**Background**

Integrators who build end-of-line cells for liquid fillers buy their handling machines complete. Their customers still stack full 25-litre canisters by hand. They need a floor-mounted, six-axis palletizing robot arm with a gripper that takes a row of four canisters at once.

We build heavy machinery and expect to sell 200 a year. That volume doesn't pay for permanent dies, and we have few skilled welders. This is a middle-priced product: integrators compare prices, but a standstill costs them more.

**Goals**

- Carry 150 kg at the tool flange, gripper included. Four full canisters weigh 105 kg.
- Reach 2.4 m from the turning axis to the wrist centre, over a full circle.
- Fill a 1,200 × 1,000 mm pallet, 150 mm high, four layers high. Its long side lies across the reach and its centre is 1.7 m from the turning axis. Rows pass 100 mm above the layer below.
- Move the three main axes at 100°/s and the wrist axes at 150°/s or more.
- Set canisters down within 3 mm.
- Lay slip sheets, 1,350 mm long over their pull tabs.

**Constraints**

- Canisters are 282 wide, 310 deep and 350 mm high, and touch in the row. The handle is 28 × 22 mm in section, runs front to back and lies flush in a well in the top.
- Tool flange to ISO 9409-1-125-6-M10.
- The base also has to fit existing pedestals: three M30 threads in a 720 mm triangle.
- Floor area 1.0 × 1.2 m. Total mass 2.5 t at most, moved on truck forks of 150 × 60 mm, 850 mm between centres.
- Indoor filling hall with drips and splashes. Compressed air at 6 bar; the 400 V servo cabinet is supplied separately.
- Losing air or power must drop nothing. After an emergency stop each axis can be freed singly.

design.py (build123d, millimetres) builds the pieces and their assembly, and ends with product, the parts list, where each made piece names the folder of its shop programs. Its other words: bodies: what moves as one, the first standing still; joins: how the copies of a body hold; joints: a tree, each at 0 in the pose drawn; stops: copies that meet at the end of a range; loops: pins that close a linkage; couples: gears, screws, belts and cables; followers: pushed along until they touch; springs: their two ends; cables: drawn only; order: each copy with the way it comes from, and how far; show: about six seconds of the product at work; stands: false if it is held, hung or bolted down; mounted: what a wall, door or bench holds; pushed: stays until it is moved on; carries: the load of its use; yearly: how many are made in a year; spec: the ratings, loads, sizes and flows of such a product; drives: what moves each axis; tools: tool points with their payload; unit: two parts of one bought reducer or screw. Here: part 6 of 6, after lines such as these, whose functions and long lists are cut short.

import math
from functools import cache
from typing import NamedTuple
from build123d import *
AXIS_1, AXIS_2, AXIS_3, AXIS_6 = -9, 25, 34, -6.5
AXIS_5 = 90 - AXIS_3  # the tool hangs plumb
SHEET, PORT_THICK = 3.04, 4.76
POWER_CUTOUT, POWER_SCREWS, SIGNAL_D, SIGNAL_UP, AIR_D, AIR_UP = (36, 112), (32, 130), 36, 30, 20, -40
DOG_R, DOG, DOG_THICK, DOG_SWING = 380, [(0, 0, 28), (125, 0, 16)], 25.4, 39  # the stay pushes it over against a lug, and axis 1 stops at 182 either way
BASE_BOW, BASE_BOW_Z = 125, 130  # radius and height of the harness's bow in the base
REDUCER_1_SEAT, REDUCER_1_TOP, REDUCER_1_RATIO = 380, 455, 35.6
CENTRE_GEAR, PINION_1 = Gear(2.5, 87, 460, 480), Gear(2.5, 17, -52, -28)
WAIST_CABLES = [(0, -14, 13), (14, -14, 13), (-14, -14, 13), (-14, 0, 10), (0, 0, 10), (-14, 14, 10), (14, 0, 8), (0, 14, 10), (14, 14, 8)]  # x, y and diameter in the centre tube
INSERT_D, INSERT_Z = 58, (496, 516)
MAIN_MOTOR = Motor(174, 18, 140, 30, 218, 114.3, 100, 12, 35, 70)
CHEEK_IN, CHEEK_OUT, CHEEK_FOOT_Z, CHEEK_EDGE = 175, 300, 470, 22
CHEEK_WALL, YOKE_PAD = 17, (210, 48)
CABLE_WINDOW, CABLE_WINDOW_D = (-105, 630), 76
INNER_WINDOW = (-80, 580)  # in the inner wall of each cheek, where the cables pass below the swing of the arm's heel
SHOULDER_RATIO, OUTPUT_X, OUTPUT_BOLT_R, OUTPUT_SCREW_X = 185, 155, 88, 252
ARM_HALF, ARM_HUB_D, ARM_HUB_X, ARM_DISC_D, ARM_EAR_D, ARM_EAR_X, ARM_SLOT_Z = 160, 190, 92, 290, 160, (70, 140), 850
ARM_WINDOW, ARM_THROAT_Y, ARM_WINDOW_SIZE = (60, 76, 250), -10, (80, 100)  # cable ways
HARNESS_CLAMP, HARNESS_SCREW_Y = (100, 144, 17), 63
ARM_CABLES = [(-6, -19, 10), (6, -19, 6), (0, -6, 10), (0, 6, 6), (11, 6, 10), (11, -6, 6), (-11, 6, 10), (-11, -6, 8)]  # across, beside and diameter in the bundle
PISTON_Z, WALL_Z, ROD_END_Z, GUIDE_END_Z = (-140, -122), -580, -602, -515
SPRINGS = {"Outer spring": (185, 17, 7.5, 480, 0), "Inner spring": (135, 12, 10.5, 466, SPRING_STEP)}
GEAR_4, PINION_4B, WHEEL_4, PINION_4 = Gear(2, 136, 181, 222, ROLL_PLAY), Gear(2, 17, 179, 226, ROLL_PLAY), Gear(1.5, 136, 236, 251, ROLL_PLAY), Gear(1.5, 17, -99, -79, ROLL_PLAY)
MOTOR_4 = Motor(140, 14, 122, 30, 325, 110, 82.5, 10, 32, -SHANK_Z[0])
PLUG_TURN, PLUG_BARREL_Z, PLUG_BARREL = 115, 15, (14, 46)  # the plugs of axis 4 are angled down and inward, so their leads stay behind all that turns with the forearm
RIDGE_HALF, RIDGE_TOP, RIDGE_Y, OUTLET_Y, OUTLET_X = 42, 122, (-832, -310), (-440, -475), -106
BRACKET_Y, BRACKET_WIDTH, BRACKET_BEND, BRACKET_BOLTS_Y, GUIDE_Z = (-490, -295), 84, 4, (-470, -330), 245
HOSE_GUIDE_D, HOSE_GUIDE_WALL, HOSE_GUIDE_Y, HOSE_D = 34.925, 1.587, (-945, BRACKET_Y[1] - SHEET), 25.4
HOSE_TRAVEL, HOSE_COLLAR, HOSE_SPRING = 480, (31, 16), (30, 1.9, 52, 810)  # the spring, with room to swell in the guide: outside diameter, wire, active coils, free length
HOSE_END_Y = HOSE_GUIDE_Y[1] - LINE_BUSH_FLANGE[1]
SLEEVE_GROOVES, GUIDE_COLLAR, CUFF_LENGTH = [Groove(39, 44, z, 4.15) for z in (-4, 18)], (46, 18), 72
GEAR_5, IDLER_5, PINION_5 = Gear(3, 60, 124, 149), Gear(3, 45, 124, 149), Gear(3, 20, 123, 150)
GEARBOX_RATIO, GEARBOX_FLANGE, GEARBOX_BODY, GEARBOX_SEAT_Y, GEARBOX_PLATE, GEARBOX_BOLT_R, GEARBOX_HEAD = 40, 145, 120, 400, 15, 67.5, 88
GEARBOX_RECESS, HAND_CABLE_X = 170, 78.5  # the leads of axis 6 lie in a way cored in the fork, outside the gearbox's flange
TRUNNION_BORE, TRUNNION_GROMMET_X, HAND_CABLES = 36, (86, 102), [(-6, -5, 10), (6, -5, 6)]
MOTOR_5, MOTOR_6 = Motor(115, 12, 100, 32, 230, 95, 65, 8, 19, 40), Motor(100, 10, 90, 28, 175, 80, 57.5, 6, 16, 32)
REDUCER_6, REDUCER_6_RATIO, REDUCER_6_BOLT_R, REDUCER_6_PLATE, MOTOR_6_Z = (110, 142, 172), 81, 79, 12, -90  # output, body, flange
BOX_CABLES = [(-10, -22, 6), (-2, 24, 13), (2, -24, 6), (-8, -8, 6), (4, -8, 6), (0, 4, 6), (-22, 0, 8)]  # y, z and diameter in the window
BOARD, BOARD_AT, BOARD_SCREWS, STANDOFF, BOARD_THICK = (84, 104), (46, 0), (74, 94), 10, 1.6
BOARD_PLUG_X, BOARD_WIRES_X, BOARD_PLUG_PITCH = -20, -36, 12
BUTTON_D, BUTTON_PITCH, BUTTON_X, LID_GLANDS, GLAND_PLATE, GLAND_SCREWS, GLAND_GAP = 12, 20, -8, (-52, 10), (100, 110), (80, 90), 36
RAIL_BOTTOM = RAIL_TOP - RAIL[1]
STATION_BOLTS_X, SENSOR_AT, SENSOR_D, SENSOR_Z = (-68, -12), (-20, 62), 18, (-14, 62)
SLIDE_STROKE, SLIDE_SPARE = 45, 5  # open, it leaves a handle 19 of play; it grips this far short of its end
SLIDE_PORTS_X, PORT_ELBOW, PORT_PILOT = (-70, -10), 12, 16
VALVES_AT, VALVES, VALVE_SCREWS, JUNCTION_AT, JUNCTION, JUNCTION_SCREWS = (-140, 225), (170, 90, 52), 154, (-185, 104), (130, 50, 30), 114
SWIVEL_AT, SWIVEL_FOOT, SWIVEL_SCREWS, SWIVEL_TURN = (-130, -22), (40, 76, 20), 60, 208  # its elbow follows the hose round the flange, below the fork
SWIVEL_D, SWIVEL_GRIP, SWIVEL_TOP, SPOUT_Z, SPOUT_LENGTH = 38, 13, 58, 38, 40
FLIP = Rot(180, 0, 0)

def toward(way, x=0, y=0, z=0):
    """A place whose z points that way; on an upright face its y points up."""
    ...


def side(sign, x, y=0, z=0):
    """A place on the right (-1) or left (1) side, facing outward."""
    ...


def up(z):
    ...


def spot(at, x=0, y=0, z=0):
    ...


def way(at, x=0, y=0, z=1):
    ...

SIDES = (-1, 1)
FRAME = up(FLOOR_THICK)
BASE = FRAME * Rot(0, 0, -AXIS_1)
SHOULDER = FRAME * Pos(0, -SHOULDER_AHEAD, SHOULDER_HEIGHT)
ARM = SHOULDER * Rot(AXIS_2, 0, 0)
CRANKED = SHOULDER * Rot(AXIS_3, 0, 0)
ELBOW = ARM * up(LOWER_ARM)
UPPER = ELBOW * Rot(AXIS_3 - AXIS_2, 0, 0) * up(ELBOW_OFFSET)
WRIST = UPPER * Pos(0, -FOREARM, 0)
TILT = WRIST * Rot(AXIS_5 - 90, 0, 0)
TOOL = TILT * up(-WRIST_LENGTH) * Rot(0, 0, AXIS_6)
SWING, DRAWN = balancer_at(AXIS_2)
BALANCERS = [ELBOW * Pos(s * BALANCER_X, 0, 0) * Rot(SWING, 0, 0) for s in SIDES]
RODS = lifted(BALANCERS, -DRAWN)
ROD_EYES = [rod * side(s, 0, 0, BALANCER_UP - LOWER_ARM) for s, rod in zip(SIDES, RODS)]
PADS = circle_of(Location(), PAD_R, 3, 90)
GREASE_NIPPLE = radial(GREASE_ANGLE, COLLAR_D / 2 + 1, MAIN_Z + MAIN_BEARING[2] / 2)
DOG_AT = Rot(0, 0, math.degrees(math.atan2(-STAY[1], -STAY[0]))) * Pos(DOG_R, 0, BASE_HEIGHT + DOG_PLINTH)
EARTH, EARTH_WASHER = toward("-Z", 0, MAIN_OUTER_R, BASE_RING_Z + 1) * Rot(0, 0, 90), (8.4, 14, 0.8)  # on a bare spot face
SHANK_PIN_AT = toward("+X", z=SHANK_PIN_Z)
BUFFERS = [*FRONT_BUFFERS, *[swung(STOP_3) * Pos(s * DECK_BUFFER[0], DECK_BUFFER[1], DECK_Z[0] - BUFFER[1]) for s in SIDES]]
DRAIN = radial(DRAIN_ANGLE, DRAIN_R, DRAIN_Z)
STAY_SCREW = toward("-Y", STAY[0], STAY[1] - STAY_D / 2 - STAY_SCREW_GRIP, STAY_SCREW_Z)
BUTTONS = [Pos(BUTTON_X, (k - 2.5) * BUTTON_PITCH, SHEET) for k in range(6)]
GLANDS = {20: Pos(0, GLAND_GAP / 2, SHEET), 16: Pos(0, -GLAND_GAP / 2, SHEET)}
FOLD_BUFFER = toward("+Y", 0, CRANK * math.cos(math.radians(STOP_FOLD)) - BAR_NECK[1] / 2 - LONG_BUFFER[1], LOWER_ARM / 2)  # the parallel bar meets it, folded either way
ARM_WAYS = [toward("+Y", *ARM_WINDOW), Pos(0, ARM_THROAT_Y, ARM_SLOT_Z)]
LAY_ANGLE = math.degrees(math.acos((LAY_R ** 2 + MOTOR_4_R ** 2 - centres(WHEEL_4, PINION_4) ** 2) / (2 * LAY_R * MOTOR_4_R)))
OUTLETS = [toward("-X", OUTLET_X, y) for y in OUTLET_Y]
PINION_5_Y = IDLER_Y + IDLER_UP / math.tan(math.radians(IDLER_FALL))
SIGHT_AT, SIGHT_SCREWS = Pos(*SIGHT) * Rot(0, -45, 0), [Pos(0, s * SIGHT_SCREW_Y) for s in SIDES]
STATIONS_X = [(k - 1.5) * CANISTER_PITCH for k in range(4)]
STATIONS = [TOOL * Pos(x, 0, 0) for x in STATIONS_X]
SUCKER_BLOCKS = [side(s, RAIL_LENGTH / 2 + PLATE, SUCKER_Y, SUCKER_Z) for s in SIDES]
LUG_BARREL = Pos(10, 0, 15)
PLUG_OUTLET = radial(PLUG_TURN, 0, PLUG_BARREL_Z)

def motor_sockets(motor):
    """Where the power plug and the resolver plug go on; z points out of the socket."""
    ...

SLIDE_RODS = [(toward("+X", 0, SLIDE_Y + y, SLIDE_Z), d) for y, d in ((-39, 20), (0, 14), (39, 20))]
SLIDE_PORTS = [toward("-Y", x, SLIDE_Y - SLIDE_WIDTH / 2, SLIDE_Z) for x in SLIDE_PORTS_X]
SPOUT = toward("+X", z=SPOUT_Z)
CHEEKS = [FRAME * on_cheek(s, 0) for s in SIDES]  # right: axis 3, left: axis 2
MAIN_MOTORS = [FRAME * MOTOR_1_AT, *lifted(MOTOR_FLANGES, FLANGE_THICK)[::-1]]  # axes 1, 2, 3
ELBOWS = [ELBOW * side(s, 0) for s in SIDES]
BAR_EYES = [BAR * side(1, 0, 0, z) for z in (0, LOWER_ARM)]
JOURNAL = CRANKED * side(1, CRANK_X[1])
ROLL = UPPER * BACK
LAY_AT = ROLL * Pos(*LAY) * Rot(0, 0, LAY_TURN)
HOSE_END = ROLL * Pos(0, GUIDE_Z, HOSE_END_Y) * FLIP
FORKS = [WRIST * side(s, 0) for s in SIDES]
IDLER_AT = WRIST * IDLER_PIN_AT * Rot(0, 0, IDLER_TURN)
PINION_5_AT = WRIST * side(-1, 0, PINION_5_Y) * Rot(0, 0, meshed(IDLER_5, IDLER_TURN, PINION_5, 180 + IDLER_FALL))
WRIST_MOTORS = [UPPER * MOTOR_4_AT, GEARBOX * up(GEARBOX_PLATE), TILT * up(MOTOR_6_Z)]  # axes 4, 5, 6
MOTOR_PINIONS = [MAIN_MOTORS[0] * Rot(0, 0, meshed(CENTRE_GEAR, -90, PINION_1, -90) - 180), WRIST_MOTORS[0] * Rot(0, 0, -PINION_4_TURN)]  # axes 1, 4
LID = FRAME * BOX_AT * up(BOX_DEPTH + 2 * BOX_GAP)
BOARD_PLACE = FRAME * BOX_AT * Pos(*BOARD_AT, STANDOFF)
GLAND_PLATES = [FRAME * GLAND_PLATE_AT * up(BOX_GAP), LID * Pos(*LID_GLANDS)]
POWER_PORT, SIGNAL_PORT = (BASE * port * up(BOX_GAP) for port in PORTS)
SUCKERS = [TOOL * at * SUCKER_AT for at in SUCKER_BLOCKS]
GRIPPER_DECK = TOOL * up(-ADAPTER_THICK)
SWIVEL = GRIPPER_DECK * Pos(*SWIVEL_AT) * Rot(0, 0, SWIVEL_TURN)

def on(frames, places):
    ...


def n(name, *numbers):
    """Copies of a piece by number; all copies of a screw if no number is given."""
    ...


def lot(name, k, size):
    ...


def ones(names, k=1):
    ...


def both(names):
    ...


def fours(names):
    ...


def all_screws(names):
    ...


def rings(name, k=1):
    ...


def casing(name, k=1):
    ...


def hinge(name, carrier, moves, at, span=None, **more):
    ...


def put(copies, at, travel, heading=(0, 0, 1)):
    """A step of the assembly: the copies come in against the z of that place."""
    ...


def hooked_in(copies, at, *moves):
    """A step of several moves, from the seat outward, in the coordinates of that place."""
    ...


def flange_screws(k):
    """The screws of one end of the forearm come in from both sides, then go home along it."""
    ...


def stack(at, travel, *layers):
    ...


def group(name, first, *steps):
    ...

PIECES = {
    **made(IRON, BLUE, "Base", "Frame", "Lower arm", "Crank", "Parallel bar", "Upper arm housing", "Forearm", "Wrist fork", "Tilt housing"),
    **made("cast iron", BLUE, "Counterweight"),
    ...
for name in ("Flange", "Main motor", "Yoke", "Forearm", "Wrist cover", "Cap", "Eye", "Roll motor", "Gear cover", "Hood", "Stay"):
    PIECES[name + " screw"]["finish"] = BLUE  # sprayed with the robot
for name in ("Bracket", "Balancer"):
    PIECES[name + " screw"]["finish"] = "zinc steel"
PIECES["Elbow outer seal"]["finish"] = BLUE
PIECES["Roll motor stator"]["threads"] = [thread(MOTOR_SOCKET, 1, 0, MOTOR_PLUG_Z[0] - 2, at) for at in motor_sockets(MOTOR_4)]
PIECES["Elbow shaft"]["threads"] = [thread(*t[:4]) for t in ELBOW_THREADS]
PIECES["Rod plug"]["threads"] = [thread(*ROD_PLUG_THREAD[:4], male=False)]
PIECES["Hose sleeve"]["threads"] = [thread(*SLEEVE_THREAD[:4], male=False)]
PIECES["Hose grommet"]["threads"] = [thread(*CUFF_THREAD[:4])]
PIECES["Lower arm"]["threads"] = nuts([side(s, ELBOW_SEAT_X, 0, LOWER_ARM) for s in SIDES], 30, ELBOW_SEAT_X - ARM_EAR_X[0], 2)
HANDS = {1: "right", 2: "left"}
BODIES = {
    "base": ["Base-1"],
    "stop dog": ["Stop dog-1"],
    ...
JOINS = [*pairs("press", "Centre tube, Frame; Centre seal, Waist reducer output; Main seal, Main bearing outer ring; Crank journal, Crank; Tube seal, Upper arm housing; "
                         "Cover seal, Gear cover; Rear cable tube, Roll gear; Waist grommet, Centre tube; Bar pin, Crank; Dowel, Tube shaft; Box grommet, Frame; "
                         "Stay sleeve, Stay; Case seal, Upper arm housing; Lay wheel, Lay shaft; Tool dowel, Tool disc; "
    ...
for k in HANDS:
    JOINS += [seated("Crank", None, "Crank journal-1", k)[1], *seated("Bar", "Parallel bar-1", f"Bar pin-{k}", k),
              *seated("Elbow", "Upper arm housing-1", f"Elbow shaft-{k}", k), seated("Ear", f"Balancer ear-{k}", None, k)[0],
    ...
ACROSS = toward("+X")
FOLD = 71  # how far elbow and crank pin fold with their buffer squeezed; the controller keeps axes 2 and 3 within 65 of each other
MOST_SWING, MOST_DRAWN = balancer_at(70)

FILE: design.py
JOINTS = [
    hinge("axis 1", "base", "frame", FRAME, (-180 - AXIS_1, 180 - AXIS_1)),
    hinge("axis 2", "frame", "lower arm", SHOULDER * ACROSS, (-70 - AXIS_2, 70 - AXIS_2), after={"axis 3": -AXIS_3}),
    hinge("axis 3", "frame", "crank", SHOULDER * ACROSS, (-28 - AXIS_3, 105 - AXIS_3), after={"axis 2": 40 - AXIS_2}),
    hinge("elbow", "lower arm", "upper arm", ELBOW * ACROSS, (-FOLD + AXIS_2 - AXIS_3, FOLD + AXIS_2 - AXIS_3)),
    hinge("crank pin", "crank", "parallel bar", BAR_EYES[0], (-FOLD - AXIS_2 + AXIS_3, FOLD - AXIS_2 + AXIS_3)),
    hinge("axis 4", "upper arm", "forearm", ROLL, (-300, 300)),
    hinge("axis 5", "forearm", "tilt", WRIST * ACROSS, (-120 - AXIS_5, 120 - AXIS_5)),
    hinge("axis 6", "tilt", "gripper", TOOL, (-300 - AXIS_6, 300 - AXIS_6)),
    hinge("stop dog", "base", "stop dog", BASE * DOG_AT, (-DOG_SWING, DOG_SWING)),
    hinge("centre gear", "frame", "centre gear", FRAME * up(CENTRE_GEAR.z0)),
    hinge("rotor 1", "frame", "rotor 1", MAIN_MOTORS[0]),
    hinge("rotor 2", "frame", "rotor 2", MAIN_MOTORS[1]),
    hinge("rotor 3", "frame", "rotor 3", MAIN_MOTORS[2] * FLIP),
    hinge("lay shaft", "upper arm", "lay shaft", LAY_AT * up(PINION_4B.z0)),
    hinge("rotor 4", "upper arm", "rotor 4", WRIST_MOTORS[0] * FLIP),
    hinge("idler", "forearm", "idler", IDLER_AT * up(IDLER_5.z0) * FLIP),
    hinge("tilt pinion", "forearm", "tilt pinion", PINION_5_AT * FLIP),
    hinge("rotor 5", "forearm", "rotor 5", WRIST_MOTORS[1]),
    hinge("rotor 6", "tilt", "rotor 6", WRIST_MOTORS[2]),
    hinge("hose travel", "forearm", "hose collar", HOSE_END, (0, HOSE_TRAVEL), holds_by="load") | {"type": "slide"},
    hinge("hose swivel", "gripper", "hose swivel", SWIVEL, (-135, 100), holds_by="load"),
    *[hinge(f"{hand} ear", "lower arm", f"{hand} balancer", BALANCERS[k - 1] * ACROSS, (-MOST_SWING - SWING, MOST_SWING - SWING)) for k, hand in HANDS.items()],
    *[hinge(f"{hand} stroke", f"{hand} balancer", f"{hand} rod", BALANCERS[k - 1] * up(WALL_Z) * FLIP, (-DRAWN, MOST_DRAWN - DRAWN)) | {"type": "slide"} for k, hand in HANDS.items()],
    *[hinge(f"clamp {k}", "gripper", f"hook {k}", at * SLIDE_RODS[1][0], (0, SLIDE_STROKE)) | {"type": "slide"} for k, at in enumerate(STATIONS, 1)],
]


def balancer_steps(k):
    at, outward, hand = BALANCERS[k - 1], ELBOWS[k - 1], HANDS[k]
    return [group(f"{hand} plunger", f"Pull rod-{k}", put(f"Piston-{k}", at, 40), put(f"Rod plug-{k}", at * FLIP, 60)),
            group(f"{hand} head", f"Balancer head-{k}", put(f"Balancer ear-{k}", at, 30), *stack(at * FLIP, 60, f"Guide tube-{k}", f"Guide bush-{k}")),
            group(f"{hand} rod end", ones("Rod end, Rod end ball", k), put(f"Rod nut-{k}", at, 90)),
            group(f"{hand} cylinder", f"Balancer tube-{k}", *stack(at * FLIP, 50, f"End wall-{k}", f"Outlet ring-{k}", f"Outlet circlip-{k}"),
                  *stack(at, 600, f"Outer spring-{k}", f"Inner spring-{k}", f"@{hand} plunger", f"@{hand} head"), put(lot("Balancer screw", k, 2), at, 40),
                  put(f"@{hand} rod end", at * FLIP, 90), *stack(outward, 60, rings("Ear", k), f"Ear circlip-{k}")),
            *stack(outward, 90, f"@{hand} cylinder", n("Eye washer", k, k + 2), n("Eye screw", k, k + 2), f"Ear cap-{k}")]


def shoulder_steps(k):
    at, hand = CHEEKS[k - 1], HANDS[k]
    return [group(f"{hand} flange", f"Motor flange-{k}", put(f"Flange O-ring-{k}", at * FLIP, 20), put(lot("Oil plug", k, 2), at, 20)),
            group(f"{hand} reducer", ones("Shoulder reducer case, Shoulder reducer output, Shoulder reducer input", k), put(f"Output cap-{k}", at * FLIP, 20)),
            *stack(at, 180, ones("Outer output O-ring, Inner output O-ring", k), f"@{hand} reducer", lot("Output screw", k, 12), f"@{hand} flange", lot("Flange screw", k, 12),
                   f"Motor O-ring-{4 - k}", casing("Main", 4 - k) + [f"Shoulder motor rotor-{k}"], lot("Main motor screw", 3 - k, 4))]


def pinion_steps(k, motor, name):
    at = MOTOR_PINIONS[k - 1]
    return group(f"{name.lower()} motor", casing(motor) + [f"{name} motor rotor-1"], put(f"{name} pinion-1", at * FLIP, 50), put(f"Shank pin-{k}", at * SHANK_PIN_AT, 40))


def pocket_steps(k):
    at, hand = CHEEKS[k - 1], HANDS[k]
    return [group(f"{hand} pockets", f"Pocket yoke-{k}", put(lot("Fork pocket", k, 2), at, 30)), *stack(at, 280, f"@{hand} pockets", lot("Yoke screw", k, 3))]


ORDER = [
    group("waist reducer", ones("Waist reducer case, Waist reducer output, Waist centre gear"), put("Waist O-ring-1", FRAME, 120)),
    group("turntable", "Frame-1", *stack(FRAME, 220, "Centre tube-1", "Waist grommet-1", "Dipstick-1"), put("Drain plug-1", DRAIN, 40), put("Stay-1", FLIP, 460), put("Stay screw-1", STAY_SCREW, 40),
          put("Stay sleeve-1", FLIP, 60), *[put(f"Buffer-{k}", at, 40) for k, at in enumerate(BUFFERS, 1)],
          *stack(FLIP, 150, "@waist reducer", n("Waist reducer screw"), "Centre seal-1", rings("Main"), n("Inner ring screw"),
                 "Main seal-1", "Membrane-1", "Crown ring-1", n("Crown screw"), "Base-1", n("Outer ring screw"), "Earth lug-1", "Toothed washer-1", n("Earth screw"), ["Front strip-1", *both("Side strip")])),
    {"put": ["Floor plate-1"]}, put("@turntable", FRAME, 300),
    *[hooked_in([f"Anchor bolt-{k}"], BASE * pad, (0, 0, 100), (300, 0, 0)) for k, pad in enumerate(PADS, 1)],
    *stack(FRAME, 75, ones("Stop dog, Zero plate"), ["Dog pivot-1", *n("Zero plate screw")]), put("Grease nipple-1", BASE * GREASE_NIPPLE, 20),
    group("signal panel", "Signal plate-1", put(ones("Signal connector, Air inlet"), SIGNAL_PORT, 40), put(["Connector nut-1", "Large panel nut-3"], SIGNAL_PORT * FLIP, 40)),
    *stack(POWER_PORT, 60, both("Port gasket"), "Power plate-1", "@signal panel", n("Port screw"), "Power connector-1", n("Socket screw")),
    pinion_steps(1, "Main", "Waist"), *stack(FRAME, 800, "Motor O-ring-1", "@waist motor", n("Waist motor screw")), hooked_in(["Long buffer-1"], FRAME, (0, 40, 0), (0, 0, 600)),
    *[step for k, at in zip(HANDS, CHEEKS) for step in (put(f"Anchor pin-{k}", at, 90), put(f"Anchor circlip-{k}", at * FLIP, 30))],
    group("crank and journal", "Crank-1", *stack(JOURNAL, 100, "Crank journal-1", rings("Crank", 1), "Crank spacer-1", rings("Crank", 2), "Journal circlip-1"), put(both("Spring pin"), CRANKED, 40)),
    group("arm foot", "Lower arm-1", put("@crank and journal", CHEEKS[0], 170), put("Long buffer-2", ARM * FOLD_BUFFER, 40),
          *[step for k, at in enumerate(ARM_WAYS, 1) for step in stack(ARM * at, 40, f"Harness clamp-{k}", lot("Harness screw", k, 2))]),
    put("@arm foot", FRAME, 600), *shoulder_steps(2), *shoulder_steps(1),
    # The lay bearings come apart: the cones are pressed onto the shaft at the bench, the cups into housing and cover.
    # The roll gear's teeth lie between the front cone and the lay wheel, so both stand in mesh in a fixture, and the housing is lowered over them.
    group("lay set", "Lay shaft-1", put("Lay key-1", LAY_AT * ACROSS, 20), *stack(ROLL, 60, "Lay wheel-1", "Lay bearing inner ring-2"), put("Lay bearing inner ring-1", ROLL * FLIP, 30)),
    group("cover", "Gear cover-1", *stack(ROLL * FLIP, 30, ones("Cover seal, Lay shim"), "Lay bearing outer ring-2"), put(n("Oil plug", 5, 6), ROLL, 20)), pinion_steps(2, "Roll", "Roll"),
    group("barrel", "Upper arm housing-1", *stack(ROLL * FLIP, 520, rings("Front"), "Tube seal-1", "Tube shaft-1", "Dowel-1"),
          *stack(ROLL, 140, "Case seal-1", rings("Rear"), "Shaft O-ring-1", "Lay bearing outer ring-1", both("Cover dowel")),
          *[put(f"Elbow inner seal-{k}", ELBOWS[k - 1], 80) for k in HANDS]),
    group("upper unit", "Roll gear-1", put("Rear cable tube-1", ROLL, 40), put("@lay set", ROLL * Rot(0, 0, LAY_ANGLE) * ACROSS, 100),
          *stack(ROLL * FLIP, 140, "Roll shim-1", "@barrel"), put(n("Roll gear screw"), ROLL, 140),
          *stack(WRIST_MOTORS[0], 420, "Motor O-ring-4", "@roll motor", n("Roll motor screw"), both("Motor plug")),
          *stack(ROLL, 140, rings("Steady"), "@cover", n("Gear cover screw"))),
    put("@upper unit", UPPER, 250),
    *[step for k in HANDS for step in stack(ELBOWS[k - 1], 160, f"Elbow shaft-{k}", rings("Elbow", k), f"Elbow lock nut-{k}", f"Elbow outer seal-{k}")],
    group("bar", "Parallel bar-1", *stack(ACROSS, 50, rings("Bar", 1), rings("Bar", 2), both("Bar eye circlip"), n("Bar spacer", 1, 3)), put(n("Bar spacer", 2, 4), ACROSS * FLIP, 50)),
    put("@bar", CRANKED, 260, (0, 1, 0)), put(both("Bar pin"), ACROSS, 150), put(both("Bar circlip"), ACROSS * FLIP, 20),
    hooked_in(["Counterweight-1"], CRANKED, (0, 0, 30), (0, 300, 0)), put(n("Weight screw"), CRANKED * FLIP, 100),
    *balancer_steps(1), *balancer_steps(2), *pocket_steps(1), *pocket_steps(2),
    put("Forearm-1", ROLL * FLIP, 60), *flange_screws(1),
    group("hand drive", ones("Hand reducer case, Hand reducer output, Hand reducer input"), *stack(TILT, 200, casing("Hand") + ["Hand motor rotor-1"], n("Hand motor screw"))),
    group("pinned disc", "Tool disc-1", put("Diamond pin-1", TOOL, 20), put("Tool dowel-1", TOOL * FLIP, 20)),
    group("hand", "Tilt housing-1", *stack(TILT * FLIP, 270, "@hand drive", n("Hand reducer screw"), "@pinned disc", n("Disc screw")), *stack(TILT, 60, "Cap gasket-1", "Tilt cap-1", n("Cap screw"))),
    group("pinion set", "Tilt pinion-1", put(rings("Pinion"), FORKS[1], 180), put("Pinion key-1", PINION_5_AT * ACROSS, 20)),
    group("tilt wheel", "Tilt gear-1", put("Spring pin-3", FORKS[1], 30)),
    group("idler set", "Idler-1", put(rings("Idler"), FORKS[0], 40)),
    group("wrist", "Wrist fork-1", *stack(ROLL, 260, "Dowel-2", ones("Tilt gearbox case, Tilt gearbox input, Tilt gearbox output"), n("Gearbox screw"),
                                          casing("Tilt") + ["Tilt motor rotor-1"], n("Tilt motor screw")),
          *stack(FORKS[0], 60, "Tilt seal-1", rings("Tilt", 1), "Pinion seal-1", "Idler pin-1", n("Idler screw"), n("Oil plug", 9, 10, 11)),
          *stack(FORKS[1], 60, "Tilt seal-2", rings("Tilt", 2)), put("@hand", ROLL * FLIP, 320),
          *stack(FORKS[1], 90, "Tilt shim-1", "Hollow trunnion-1", n("Trunnion screw"), "Trunnion grommet-1"),
          *stack(FORKS[0], 210, "@tilt wheel", n("Tilt gear screw"), "@pinion set", "@idler set", "Idler circlip-1"),
          *stack(FORKS[1], 130, "Pinion washer-1", n("Pinion screw")), *stack(WRIST * SIGHT_AT, 30, "Sight gasket-1", "Sight cover-1", n("Sight cover screw")),
          *[step for k in HANDS for step in stack(FORKS[k - 1], 90, f"Wrist gasket-{k}", f"Wrist cover-{k}", lot("Wrist cover screw", k, 8) + [f"Oil plug-{6 + k}"])]),
    put("@wrist", ROLL * FLIP, 280), *flange_screws(2),
    group("hood", "Cable hood-1", put("Hood grommet-1", UPPER * FLIP, 20)), *stack(ROLL, 60, "Hood gasket-1", "@hood", n("Hood screw")),
    group("brake panel", "Box lid-1", put(ones("Power gland, Signal gland", 2) + lot("Brake release button", 1, 6), LID, 40),
          put(ones("Large panel nut, Small panel nut", 2) + lot("Button nut", 1, 6), LID * FLIP, 40)),
    *stack(LID, 90, ones("Box grommet, Box gasket"), fours("Standoff"), "Measuring board-1", n("Board screw"), "Box wall-1", "Box gasket-2", "@brake panel", n("Box screw")),
    group("gland panel", "Gland plate-1", put(ones("Power gland, Signal gland"), GLAND_PLATES[0], 30), put(ones("Large panel nut, Small panel nut"), GLAND_PLATES[0] * FLIP, 30)),
    *stack(GLAND_PLATES[0], 60, "Gland gasket-1", "@gland panel", n("Gland plate screw")),
    group("hose carrier", "Hose bracket-1", put(both("Guide collar"), UPPER, 60), put("Hose guide-1", ROLL * FLIP, 260), put("Hose sleeve-1", ROLL * FLIP, 60),
          *stack(ROLL * FLIP, 700, "Line bush-1", "Hose collar-1", "Hose spring-1"), put("Hose grommet-1", ROLL * FLIP, 30)),
    *stack(UPPER, 40, "@hose carrier", n("Bracket screw")), put(both("Outlet gland"), UPPER * OUTLETS[0], 30),
    *[group(f"padded hook {k}", f"Hook-{k}", put(f"Hook pad-{k}", TOOL * ACROSS * FLIP, 40)) for k in (1, 2, 3, 4)],
    *[group(f"station {k}", f"Station plate-{k}", *stack(TOOL, 70, ones("Clamp cylinder, Clamp cylinder yoke", k), lot("Cylinder screw", k, 2), f"Canister sensor-{k}"),
            put(f"Handle stop-{k}", TOOL * FLIP, 30), put(lot("Stop screw", k, 2), TOOL, 70), *stack(TOOL * ACROSS, 70, f"@padded hook {k}", lot("Hook screw", k, 2)),
            put(ones("Flow control, Check valve", k), TOOL * SLIDE_PORTS[0], 20)) for k in (1, 2, 3, 4)],
    group("row gripper", "Top plate-1", put(n("Rail", 1, 2, 3), TOOL * FLIP, 30), put(n("Top plate screw"), TOOL, 50),
          *[step for k in HANDS for step in stack(TOOL * SUCKER_BLOCKS[k - 1], 70, f"End plate-{k}", lot("End plate screw", k, 6), f"Sucker block-{k}", lot("Block screw", k, 2))],
          *stack(TOOL * FLIP, 120, "@station 1", "@station 2", "@station 3", "@station 4", n("Station screw")),
          *stack(TOOL, 150, both("Sucker stem") + ones("Valve terminal, Junction block"), ones("Hose swivel foot, Hose swivel elbow"), all_screws("Valve, Junction, Swivel")),
          put(both("Suction cup"), TOOL * FLIP, 30)),
    *stack(TOOL * FLIP, 120, "Tool adapter-1", "@row gripper", n("Tool screw")),
    put(fours("Canister"), TOOL * FLIP, 200) | {"aside": {copy: [SLIDE_STROKE * v for v in way(TOOL, 1, 0, 0)] for k in (1, 2, 3, 4) for copy in BODIES[f"hook {k}"]}},
]


def route(body, at, *stations):
    """Points (x, y, z, heading x, y, z) of a cable in the coordinates of a place on a body."""
    return [[body, spot(at, *s[:3]), way(at, *s[3:])] for s in stations]


def lane(body, at, across, beside, *stations):
    """The same for one cable of a bundle: it lies so far across (along x) and beside the bundle's middle."""
    moved = [Vector(s[:3]) + Vector(across, 0, 0) + Vector(0, s[5], -s[4]).normalized() * beside for s in stations]
    return route(body, at, *[(*p, *s[3:]) for p, s in zip(moved, stations)])


def plugged(body, at, straight=0):
    return route(body, at, *[(0, 0, z, 0, 0, -1) for z in sorted({straight, 0}, reverse=True)])


def cable(d, *routes, finish="black rubber"):
    return {"d": d, "finish": finish, "through": [point for r in routes for point in r]}


def from_base(k, port, height, *routes, **look):
    """A cable from a connector up through the centre tube, and on along these routes.
    It lies loose in a bow round the base, so the 1.6 m up to the waist grommet share the twist of axis 1."""
    (x, y, d), s = WAIST_CABLES[k], -1 if port is POWER_PORT else 1
    bow, r = BASE * Pos(s * BASE_BOW, -BASE_BOW, BASE_BOW_Z - y), BASE_BOW - s * x
    return cable(d, route("base", port, (0, height, PORT_THICK - 22, 0, 0, -1)), route("base", bow, (s * r, 0, 0, 0, -1, 0), (0, -r, 0, -s, 0, 0), (-s * r, 0, 0, 0, 1, 0)),
                 route("base", BASE, (x, y, BASE_BOW_Z + BASE_BOW, 0, 0, 1)), route("frame", FRAME, (x, y, INSERT_Z[0] - 4, 0, 0, 1), (x, y, INSERT_Z[1] + 4, 0, 0, 1)), *routes, **look)


def through_window(row):
    """From the board's box through the grommet in the left cheek."""
    y, z, _ = BOX_CABLES[row]
    return (route("frame", FRAME * Pos(0, *CABLE_WINDOW), (CHEEK_OUT + 4, y, z, -1, 0, 0), (CHEEK_OUT - CHEEK_WALL, y, z, -1, 0, 0))
            + route("frame", FRAME * Pos(0, *INNER_WINDOW), (CHEEK_IN, y, z, -1, 0, 0)))


def backward(points):
    return [[body, point, [-v for v in heading]] for body, point, heading in points[::-1]]


def from_board(row):
    """From a plug of the measuring board through the window of the left cheek."""
    plug = route("frame", BOARD_PLACE, (BOARD_PLUG_X, (row - 3) * BOARD_PLUG_PITCH, BOARD_THICK, 0, 0, 1), (BOARD_PLUG_X - 12, (row - 3) * BOARD_PLUG_PITCH, 15, -1, 0, 0))
    return plug + through_window(row)


def to_shoulder_motor(k, plug):
    gland, socket = GLAND_PLATES[k - 1] * GLANDS[(20, 16)[plug]], MAIN_MOTORS[3 - k] * motor_sockets(MAIN_MOTOR)[plug]
    return route("frame", gland, (0, 0, -16, 0, 0, 1), (0, 0, 24, 0, 0, 1)) + plugged("frame", socket)


def up_the_arm(k):
    """In a free loop behind the shoulder to the clamp on the lower arm's back, and inside the arm to the clamp under the elbow."""
    (x, y, z), at, thick = ARM_WINDOW, ARM_CABLES[k][:2], HARNESS_CLAMP[2]
    return (lane("frame", FRAME, *at, (x, 30, 690, 0, 0, 1))
            + lane("lower arm", ARM, *at, (x, y + thick + 4, z, 0, -1, 0), (x, y - 4, z, 0, -1, 0), (45, -48, 380, -0.2, -0.1, 1), (22, -48, 560, -0.1, 0.1, 1),
                   (0, ARM_THROAT_Y, ARM_SLOT_Z - 40, 0, 0, 1), (0, ARM_THROAT_Y, ARM_SLOT_Z + thick + 4, 0, 0, 1)))


def to_roll_motor(plug):
    """In a slack bow under the barrel and behind its nose."""
    across, socket, (inner, outer) = ARM_CABLES[plug][0], WRIST_MOTORS[0] * motor_sockets(MOTOR_4)[plug], PLUG_BARREL
    return (up_the_arm(plug) + route("upper arm", UPPER, (across + 10, -165, -190, -0.6, -1, 0.2), (-138 - 22 * plug, -196, -128 - 22 * plug, -0.7, -0.2, 1))
            + plugged("upper arm", socket * PLUG_OUTLET * up(inner), outer - inner))


def through_the_tube(k):
    across, beside, _ = ARM_CABLES[k]
    return (up_the_arm(k)
            + lane("upper arm", UPPER, across, beside, (0, 130, -188, 0, 1, 0), (0, 270, -188, 0, 1, 0), (0, 324, -130, 0, 0, 1), (0, 324, -105, 0, 0, 1), (0, 345, -45, 0, 0, 1), (0, 295, 0, 0, -1, 0))
            + lane("forearm", UPPER, across, beside, (0, -290, 0, 0, -1, 0)))


def to_hand_motor(plug):
    """Under the left cover it makes three quarters of a turn round axis 5, which winds and unwinds; the grommet in the trunnion holds its end."""
    (y, z, _), off = HAND_CABLES[plug], 5 - 10 * plug
    return (through_the_tube(4 + plug)
            + lane("forearm", WRIST, 0, off, (71, 760, 0, 0, -1, 0), (HAND_CABLE_X, 440, 0, 0, -1, 0), (HAND_CABLE_X, 395, 0, 0, -1, 0), (75, 330, 0, 0, -1, 0),
                   (106, PINION_5_Y, 0, 1, -0.7, 0), (138, 170, -20, 0, -1, -0.4), (138, 0, -80, 0, -1, 0))
            + lane("tilt", WRIST, 0, off, (138, -76, 0, 0, 0, 1), (138, 0, 72, 0, 1, 0), (142, 60, 34, 0, 0, -1), (145, 28, 0, 0, -1, 0))
            + route("tilt", TILT, (TRUNNION_GROMMET_X[1] + 4, y, z, -1, 0, 0), (TRUNNION_GROMMET_X[0], y, z, -1, 0, 0), (53.5, y, 28, 0, 0, 1), (53.5, 3 * y, 73, 0, 0, 1))
            + plugged("tilt", WRIST_MOTORS[2] * motor_sockets(MOTOR_6)[plug], 20))


def pale_loop(k):
    """It turns with the forearm, and stays 35 or more ahead of the leads of axis 4."""
    y, off = OUTLET_Y[k], 11 * k
    return route("forearm", UPPER, (-60, y, 0, -1, 0, 0), (OUTLET_X - 24, y, 0, -1, 0, 0), (-190, y - 75, -25, 0.3, -1.1, -1), (-80, -605 - off, -155, 0.4, 0.2, -1), (-65, -535, -195 - off, -0.2, 1, 0.3),
                 (-115, -450, -95 - off, -0.3, 1, 0.5), (-174 - off, -362, -18, -0.3, 1, 0.9), (-190 - off, -290, 128, 0.3, 0.3, 1), (-115, -256 - off, 214 + off, 1, 0.3, 0.7),
                 (-48 - off, -243, GUIDE_Z - 4 + off, 1, 0, 0.1), (5 - off, BRACKET_Y[1], GUIDE_Z, 0, -1, 0)) + to_gripper(5 - off)


def to_gripper(x):
    """Through the hose guide and in a bow past the wrist to the swivel; the two lines lie side by side in the black hose."""
    return (route("hose collar", UPPER, (x, HOSE_END_Y, GUIDE_Z, 0, -1, 0))
            + route("forearm", UPPER * Pos(x, 0, 0), (0, HOSE_GUIDE_Y[0] - CUFF_LENGTH, GUIDE_Z, 0, -1, 0), (-88, -1200, 208, -0.8, -1, -0.5), (-235, -1337, 130, -1.1, -0.25, -1))
            + route("tilt", TOOL * Pos(x, 0, 0), (-288, -92, 145, 0.2, 0.15, -1)) + plugged("hose swivel", SWIVEL * SPOUT * Pos(0, x, SPOUT_LENGTH)))


def gripper_lines():
    lines = []
    for k, x in enumerate(STATIONS_X):
        valve, toward_it = VALVES_AT[0] + 22 * k - 33, 1 if x > VALVES_AT[0] else -1
        behind = [(-235, 152, 0, -1, 0, 0), (-272, 104, 0, 0, -1, 0)] if k == 1 else [(v, 152, 0, toward_it, 0, 0) for v in (valve + 40 * toward_it, x - 45 - 40 * toward_it)]  # round the junction block
        for port, lift in zip(SLIDE_PORTS, (8, 20)):
            start = route("gripper", TOOL, (valve, VALVES_AT[1] - VALVES[1] / 2 + 4, lift, 0, -1, 0))
            middle = route("gripper", TOOL * up(lift), *behind)
            past_disc = abs(x + port.position.X) < 100
            over = route("gripper", TOOL, (x + port.position.X + 36 * past_disc, -35 - 15 * past_disc, lift + 10, -0.5 * past_disc, -1, 0))
            if k == 1:  # low, under the black hose
                over = route("gripper", TOOL, (-262, -10, lift - 22, 0.2, -1, 0), (x + port.position.X - 30, -70, lift - 14, 1, -0.3, 0))
            lines.append(cable(6, start, middle, over, plugged("gripper", STATIONS[k] * port * toward("+Y", 0, 24, PORT_ELBOW)), finish="white plastic"))
        branch, pilot = (STATIONS[k] * port * side(s, PORT_PILOT, 0, PORT_ELBOW) for s, port in zip((1, -1), SLIDE_PORTS))
        lines.append(cable(4, backward(plugged("gripper", branch)), plugged("gripper", pilot), finish="white plastic"))
        lines.append(cable(4, route("gripper", TOOL, (valve, VALVES_AT[1] - VALVES[1] / 2, -4, 0, -1, 0)), route("gripper", TOOL * up(2), *behind),
                           route("gripper", TOOL, (x + SENSOR_AT[0] - 45, SENSOR_AT[1] - 4, 12, 1, 0, 0) if k == 1 else (x + SENSOR_AT[0], SENSOR_AT[1] + 35, 12, 0, -1, 0)),
                           plugged("gripper", STATIONS[k] * Pos(*SENSOR_AT, RAIL_BOTTOM + SENSOR_Z[1]))))
    for s, stem in zip(SIDES, SUCKERS):
        lines.append(cable(6, route("gripper", TOOL, (VALVES_AT[0] + s * 65, VALVES_AT[1] + 25, 15, s, 0, 0), (s * 480, 170, -15, s, -0.5, 0), (s * 585, 75, 60, s, -0.7, 0)), plugged("gripper", stem * up(140))))
    for d, x in ((10, -20), (8, 10)):
        lines.append(cable(d, route("gripper", GRIPPER_DECK, (JUNCTION_AT[0] + x, JUNCTION_AT[1] + JUNCTION[1] / 2, 10, 0, 1, 0), (JUNCTION_AT[0] + x, VALVES_AT[1] - VALVES[1] / 2, 10, 0, 1, 0))))
    for d, x in ((10, -10), (8, 2)):
        lines.append(cable(d, route("gripper", GRIPPER_DECK, *[(SWIVEL_AT[0] + x, y, 10, 0, 1, 0) for y in (SWIVEL_AT[1] + SWIVEL_FOOT[1] / 2, JUNCTION_AT[1] - JUNCTION[1] / 2)])))
    return lines


WAIST_PLUGS = on(MAIN_MOTORS[0], motor_sockets(MAIN_MOTOR))
TILT_PLUGS = on(WRIST_MOTORS[1], motor_sockets(MOTOR_5))
# The controller stands in a cabinet of its own, with the fuses of all rails; its two-channel stop circuit opens the motor contactors and drops the brake supply.
# Rails: six servo drive outputs, 400 V (axes 1 to 3: 12 A, 36 A peak; axis 4: 7 A, 20 A; axis 5: 5 A, 13 A; axis 6: 3 A, 9 A), at the power connector;
#   24 V 6 A for the brakes, once through the stop circuit and once ahead of it for the release buttons (3 A with all six, fused 4 A on the board),
#   24 V 0.3 A for the measuring board, with a lithium cell for its turn counters, and 24 V 1 A for the gripper, at the signal connector; air at 6 bar.
# Each motor's phases and earth come by its own power cable (13 mm, 4 x 4 mm2, or 10 mm, 4 x 1.5 mm2) from the power connector.
# So each link that carries a motor is earthed through its flange, not through a bearing; the base has an earth wire of its own.
# Each resolver, thermistor and brake has a 6 mm cable to the measuring board, which sends the angles by RS-422 and passes the controller's brake output on;
#   a suppressor across each coil lets the brake close at once, and the six release buttons in the lid feed one brake each.
# Valves, pressure switch, reed switches and canister sensors hang on the valve terminal,
#   whose bus cable and air line run through the arm, out of the forearm and on through the black hose.
# A check valve locks the air in each clamp's closing chamber, so a burst hose drops nothing; only pressure in the opening line lifts it.
CABLES = [
    from_base(0, POWER_PORT, 20, plugged("frame", WAIST_PLUGS[0])),
    from_base(1, POWER_PORT, 35, route("frame", FRAME, (85, -32, 596, 1, -0.6, 0.3)), backward(through_window(1)), to_shoulder_motor(2, 0)),
    from_base(2, POWER_PORT, 5, route("frame", FRAME, (-100, -22, 565, -1, -0.3, 0), (-185, -80, 592, -1, -0.5, 0.5)), to_shoulder_motor(1, 0)),
    from_base(3, POWER_PORT, -15, to_roll_motor(0)),
    from_base(4, POWER_PORT, -30, through_the_tube(2), plugged("forearm", TILT_PLUGS[0])),
    from_base(5, POWER_PORT, -45, to_hand_motor(0)),
    from_base(6, SIGNAL_PORT, SIGNAL_UP + 6, backward(from_board(6))),
    cable(6, from_board(0), route("frame", FRAME, (90, -45, 572, -1, 0.4, 0.3), (15, -37, 600, -1, 0, 0.2)), plugged("frame", WAIST_PLUGS[1])),
    cable(6, from_board(1)[:1], to_shoulder_motor(2, 1)),
    cable(6, from_board(2), route("frame", FRAME, (100, -20, 556, -1, 1, 0), (0, 45, 560, -1, 0, 0), (-120, -30, 548, -1, -1, 0), (-185, -80, 568, -1, -0.5, 0.4)), to_shoulder_motor(1, 1)),
    cable(6, from_board(3), to_roll_motor(1)),
    cable(6, from_board(4), through_the_tube(3), plugged("forearm", TILT_PLUGS[1])),
    cable(6, from_board(5), to_hand_motor(1)),
    from_base(7, SIGNAL_PORT, AIR_UP, through_the_tube(6), pale_loop(0), finish="light grey plastic"),
    from_base(8, SIGNAL_PORT, SIGNAL_UP - 6, through_the_tube(7), pale_loop(1), finish="light grey plastic"),
    cable(HOSE_D, to_gripper(0)),
    cable(5, route("base", POWER_PORT, (0, 50, PORT_THICK - 22, 0, 0, -1), (0, 45, -110, 0, 0, -1)), plugged("base", BASE * EARTH * LUG_BARREL), finish="green plastic"),
    *[cable(2.5, route("frame", LID * at, (0, 0, -26, 0, 0, -1)), plugged("frame", BOARD_PLACE * Pos(BOARD_WIRES_X, at.position.Y * BOARD_PLUG_PITCH / BUTTON_PITCH, BOARD_THICK)), finish="red plastic") for at in BUTTONS],
    *gripper_lines(),
]


def drive(axis, motor, rotor, rated, peak, speed):
    return {"joint": f"axis {axis}", "by": [motor, rotor], "rated": rated, "peak": peak, "speed": speed, "brake": True}


product = {
    "name": "Six-axis palletizing robot with canister gripper",
    "yearly": 200,
    "pieces": PIECES,
    "bodies": BODIES,

    "joins": JOINS,
    "joints": JOINTS,
    "loops": [{"between": ["parallel bar", "upper arm"], "at": spot(BAR_EYES[1]), "axis": [1, 0, 0]},
              *[{"between": [f"{hand} rod", "frame"], "at": spot(ROD_EYES[k - 1]), "axis": [1, 0, 0]} for k, hand in HANDS.items()]],
    "couples": [
        {"follows": "centre gear", "drive": "axis 1", "ratio": REDUCER_1_RATIO, "between": ["Waist centre gear-1", "Waist reducer output-1"], "unit": True},
        {"follows": "rotor 1", "drive": "centre gear", "ratio": -CENTRE_GEAR.teeth / PINION_1.teeth, "between": ["Waist pinion-1", "Waist centre gear-1"]},
        {"follows": "rotor 2", "drive": "axis 2", "ratio": SHOULDER_RATIO, "between": ["Shoulder reducer input-2", "Shoulder reducer output-2"], "unit": True},
        {"follows": "rotor 3", "drive": "axis 3", "ratio": SHOULDER_RATIO, "between": ["Shoulder reducer input-1", "Shoulder reducer output-1"], "unit": True},
        {"follows": "lay shaft", "drive": "axis 4", "ratio": -GEAR_4.teeth / PINION_4B.teeth, "between": ["Lay shaft-1", "Roll gear-1"]},
        {"follows": "rotor 4", "drive": "lay shaft", "ratio": -WHEEL_4.teeth / PINION_4.teeth, "between": ["Roll pinion-1", "Lay wheel-1"]},
        {"follows": "idler", "drive": "axis 5", "ratio": -GEAR_5.teeth / IDLER_5.teeth, "between": ["Idler-1", "Tilt gear-1"]},
        {"follows": "tilt pinion", "drive": "idler", "ratio": -IDLER_5.teeth / PINION_5.teeth, "between": ["Tilt pinion-1", "Idler-1"]},
        {"follows": "rotor 5", "drive": "tilt pinion", "ratio": GEARBOX_RATIO, "between": ["Tilt gearbox input-1", "Tilt gearbox output-1"], "unit": True},
        {"follows": "rotor 6", "drive": "axis 6", "ratio": REDUCER_6_RATIO, "between": ["Hand reducer input-1", "Hand reducer output-1"], "unit": True}],
    "followers": [{"joint": "stop dog", "between": ["Stop dog-1", "Stay sleeve-1"], "pushed": True}],
    "stops": [{"joint": "stop dog", "at": s * DOG_SWING, "between": ["Stop dog-1", "Base-1"]} for s in SIDES]
             + [{"joint": "hose travel", "at": 0, "between": ["Hose collar-1", "Line bush-1"]}],
    "springs": [{"copy": f"{name}-{k}", "from": [f"{hand} balancer", spot(BALANCERS[k - 1], z=WALL_Z + seat)], "to": [f"{hand} rod", spot(RODS[k - 1], z=PISTON_Z[0] - seat)]}
                for k, hand in HANDS.items() for name, (*_, seat) in SPRINGS.items()]
               + [{"copy": "Hose spring-1", "from": ["forearm", spot(ROLL, 0, GUIDE_Z, HOSE_GUIDE_Y[0])], "to": ["hose collar", spot(HOSE_END, z=HOSE_COLLAR[1])]}],
    # With the gripper and 150 kg, weight asks at most 2480 N m of axis 2 and 2640 N m of axis 3: the parallel bar takes the upper arm's moment past axis 2,
    # the balancers relieve axis 2 (6730 N m without them), and the counterweight offsets axis 3.
    "drives": [drive(1, "Main motor stator-1", "Waist motor rotor-1", 3100, 7800, 100), drive(2, "Main motor stator-2", "Shoulder motor rotor-2", 3450, 10300, 100),
               drive(3, "Main motor stator-3", "Shoulder motor rotor-1", 3450, 10300, 100), drive(4, "Roll motor stator-1", "Roll motor rotor-1", 790, 1900, 210),
               drive(5, "Tilt motor stator-1", "Tilt motor rotor-1", 790, 1700, 150), drive(6, "Hand motor stator-1", "Hand motor rotor-1", 310, 890, 210),
               *[{"joint": f"clamp {k}", "by": ones("Clamp cylinder, Clamp cylinder yoke", k), "rated": 390, "peak": 480, "speed": 200} for k in (1, 2, 3, 4)]],
    "tools": [{"on": "Tool disc-1", "at": spot(TOOL), "payload_kg": 150}],
    "carries": [{"on": fours("Hook"), "newtons": 1030}],  # four full canisters
    "cables": CABLES,
    "order": ORDER,
    "show": [{"move": {"axis 2": -25, "axis 3": -24, "axis 5": 24, "hose travel": 30}, "seconds": 1.2},
             {"move": {"axis 1": 95, "axis 6": -90, "hose travel": 200, "hose swivel": 70}, "seconds": 1.4},
             {"move": {"axis 2": 18, "axis 3": 16, "axis 5": -16, "hose travel": 150}, "seconds": 1.2},
             {"move": {f"clamp {k}": SLIDE_STROKE for k in (1, 2, 3, 4)}, "seconds": 0.4},
             {"move": {f"clamp {k}": 0 for k in (1, 2, 3, 4)}, "seconds": 0.4},
             {"move": {"axis 1": 45, "axis 2": -25, "axis 3": -24, "axis 4": 25, "axis 5": 14, "axis 6": -30, "hose travel": 55, "hose swivel": 25}, "seconds": 1.2},
             {"move": {f"axis {k}": 0 for k in range(1, 7)} | {"hose travel": 0, "hose swivel": 0}, "seconds": 1.2}],
    "stands": False,
    "mounted": ["Floor plate-1"],
    "spec": {"grams": 2230000, "mates": [["Tool disc-1", "PCD 125"]]},
}
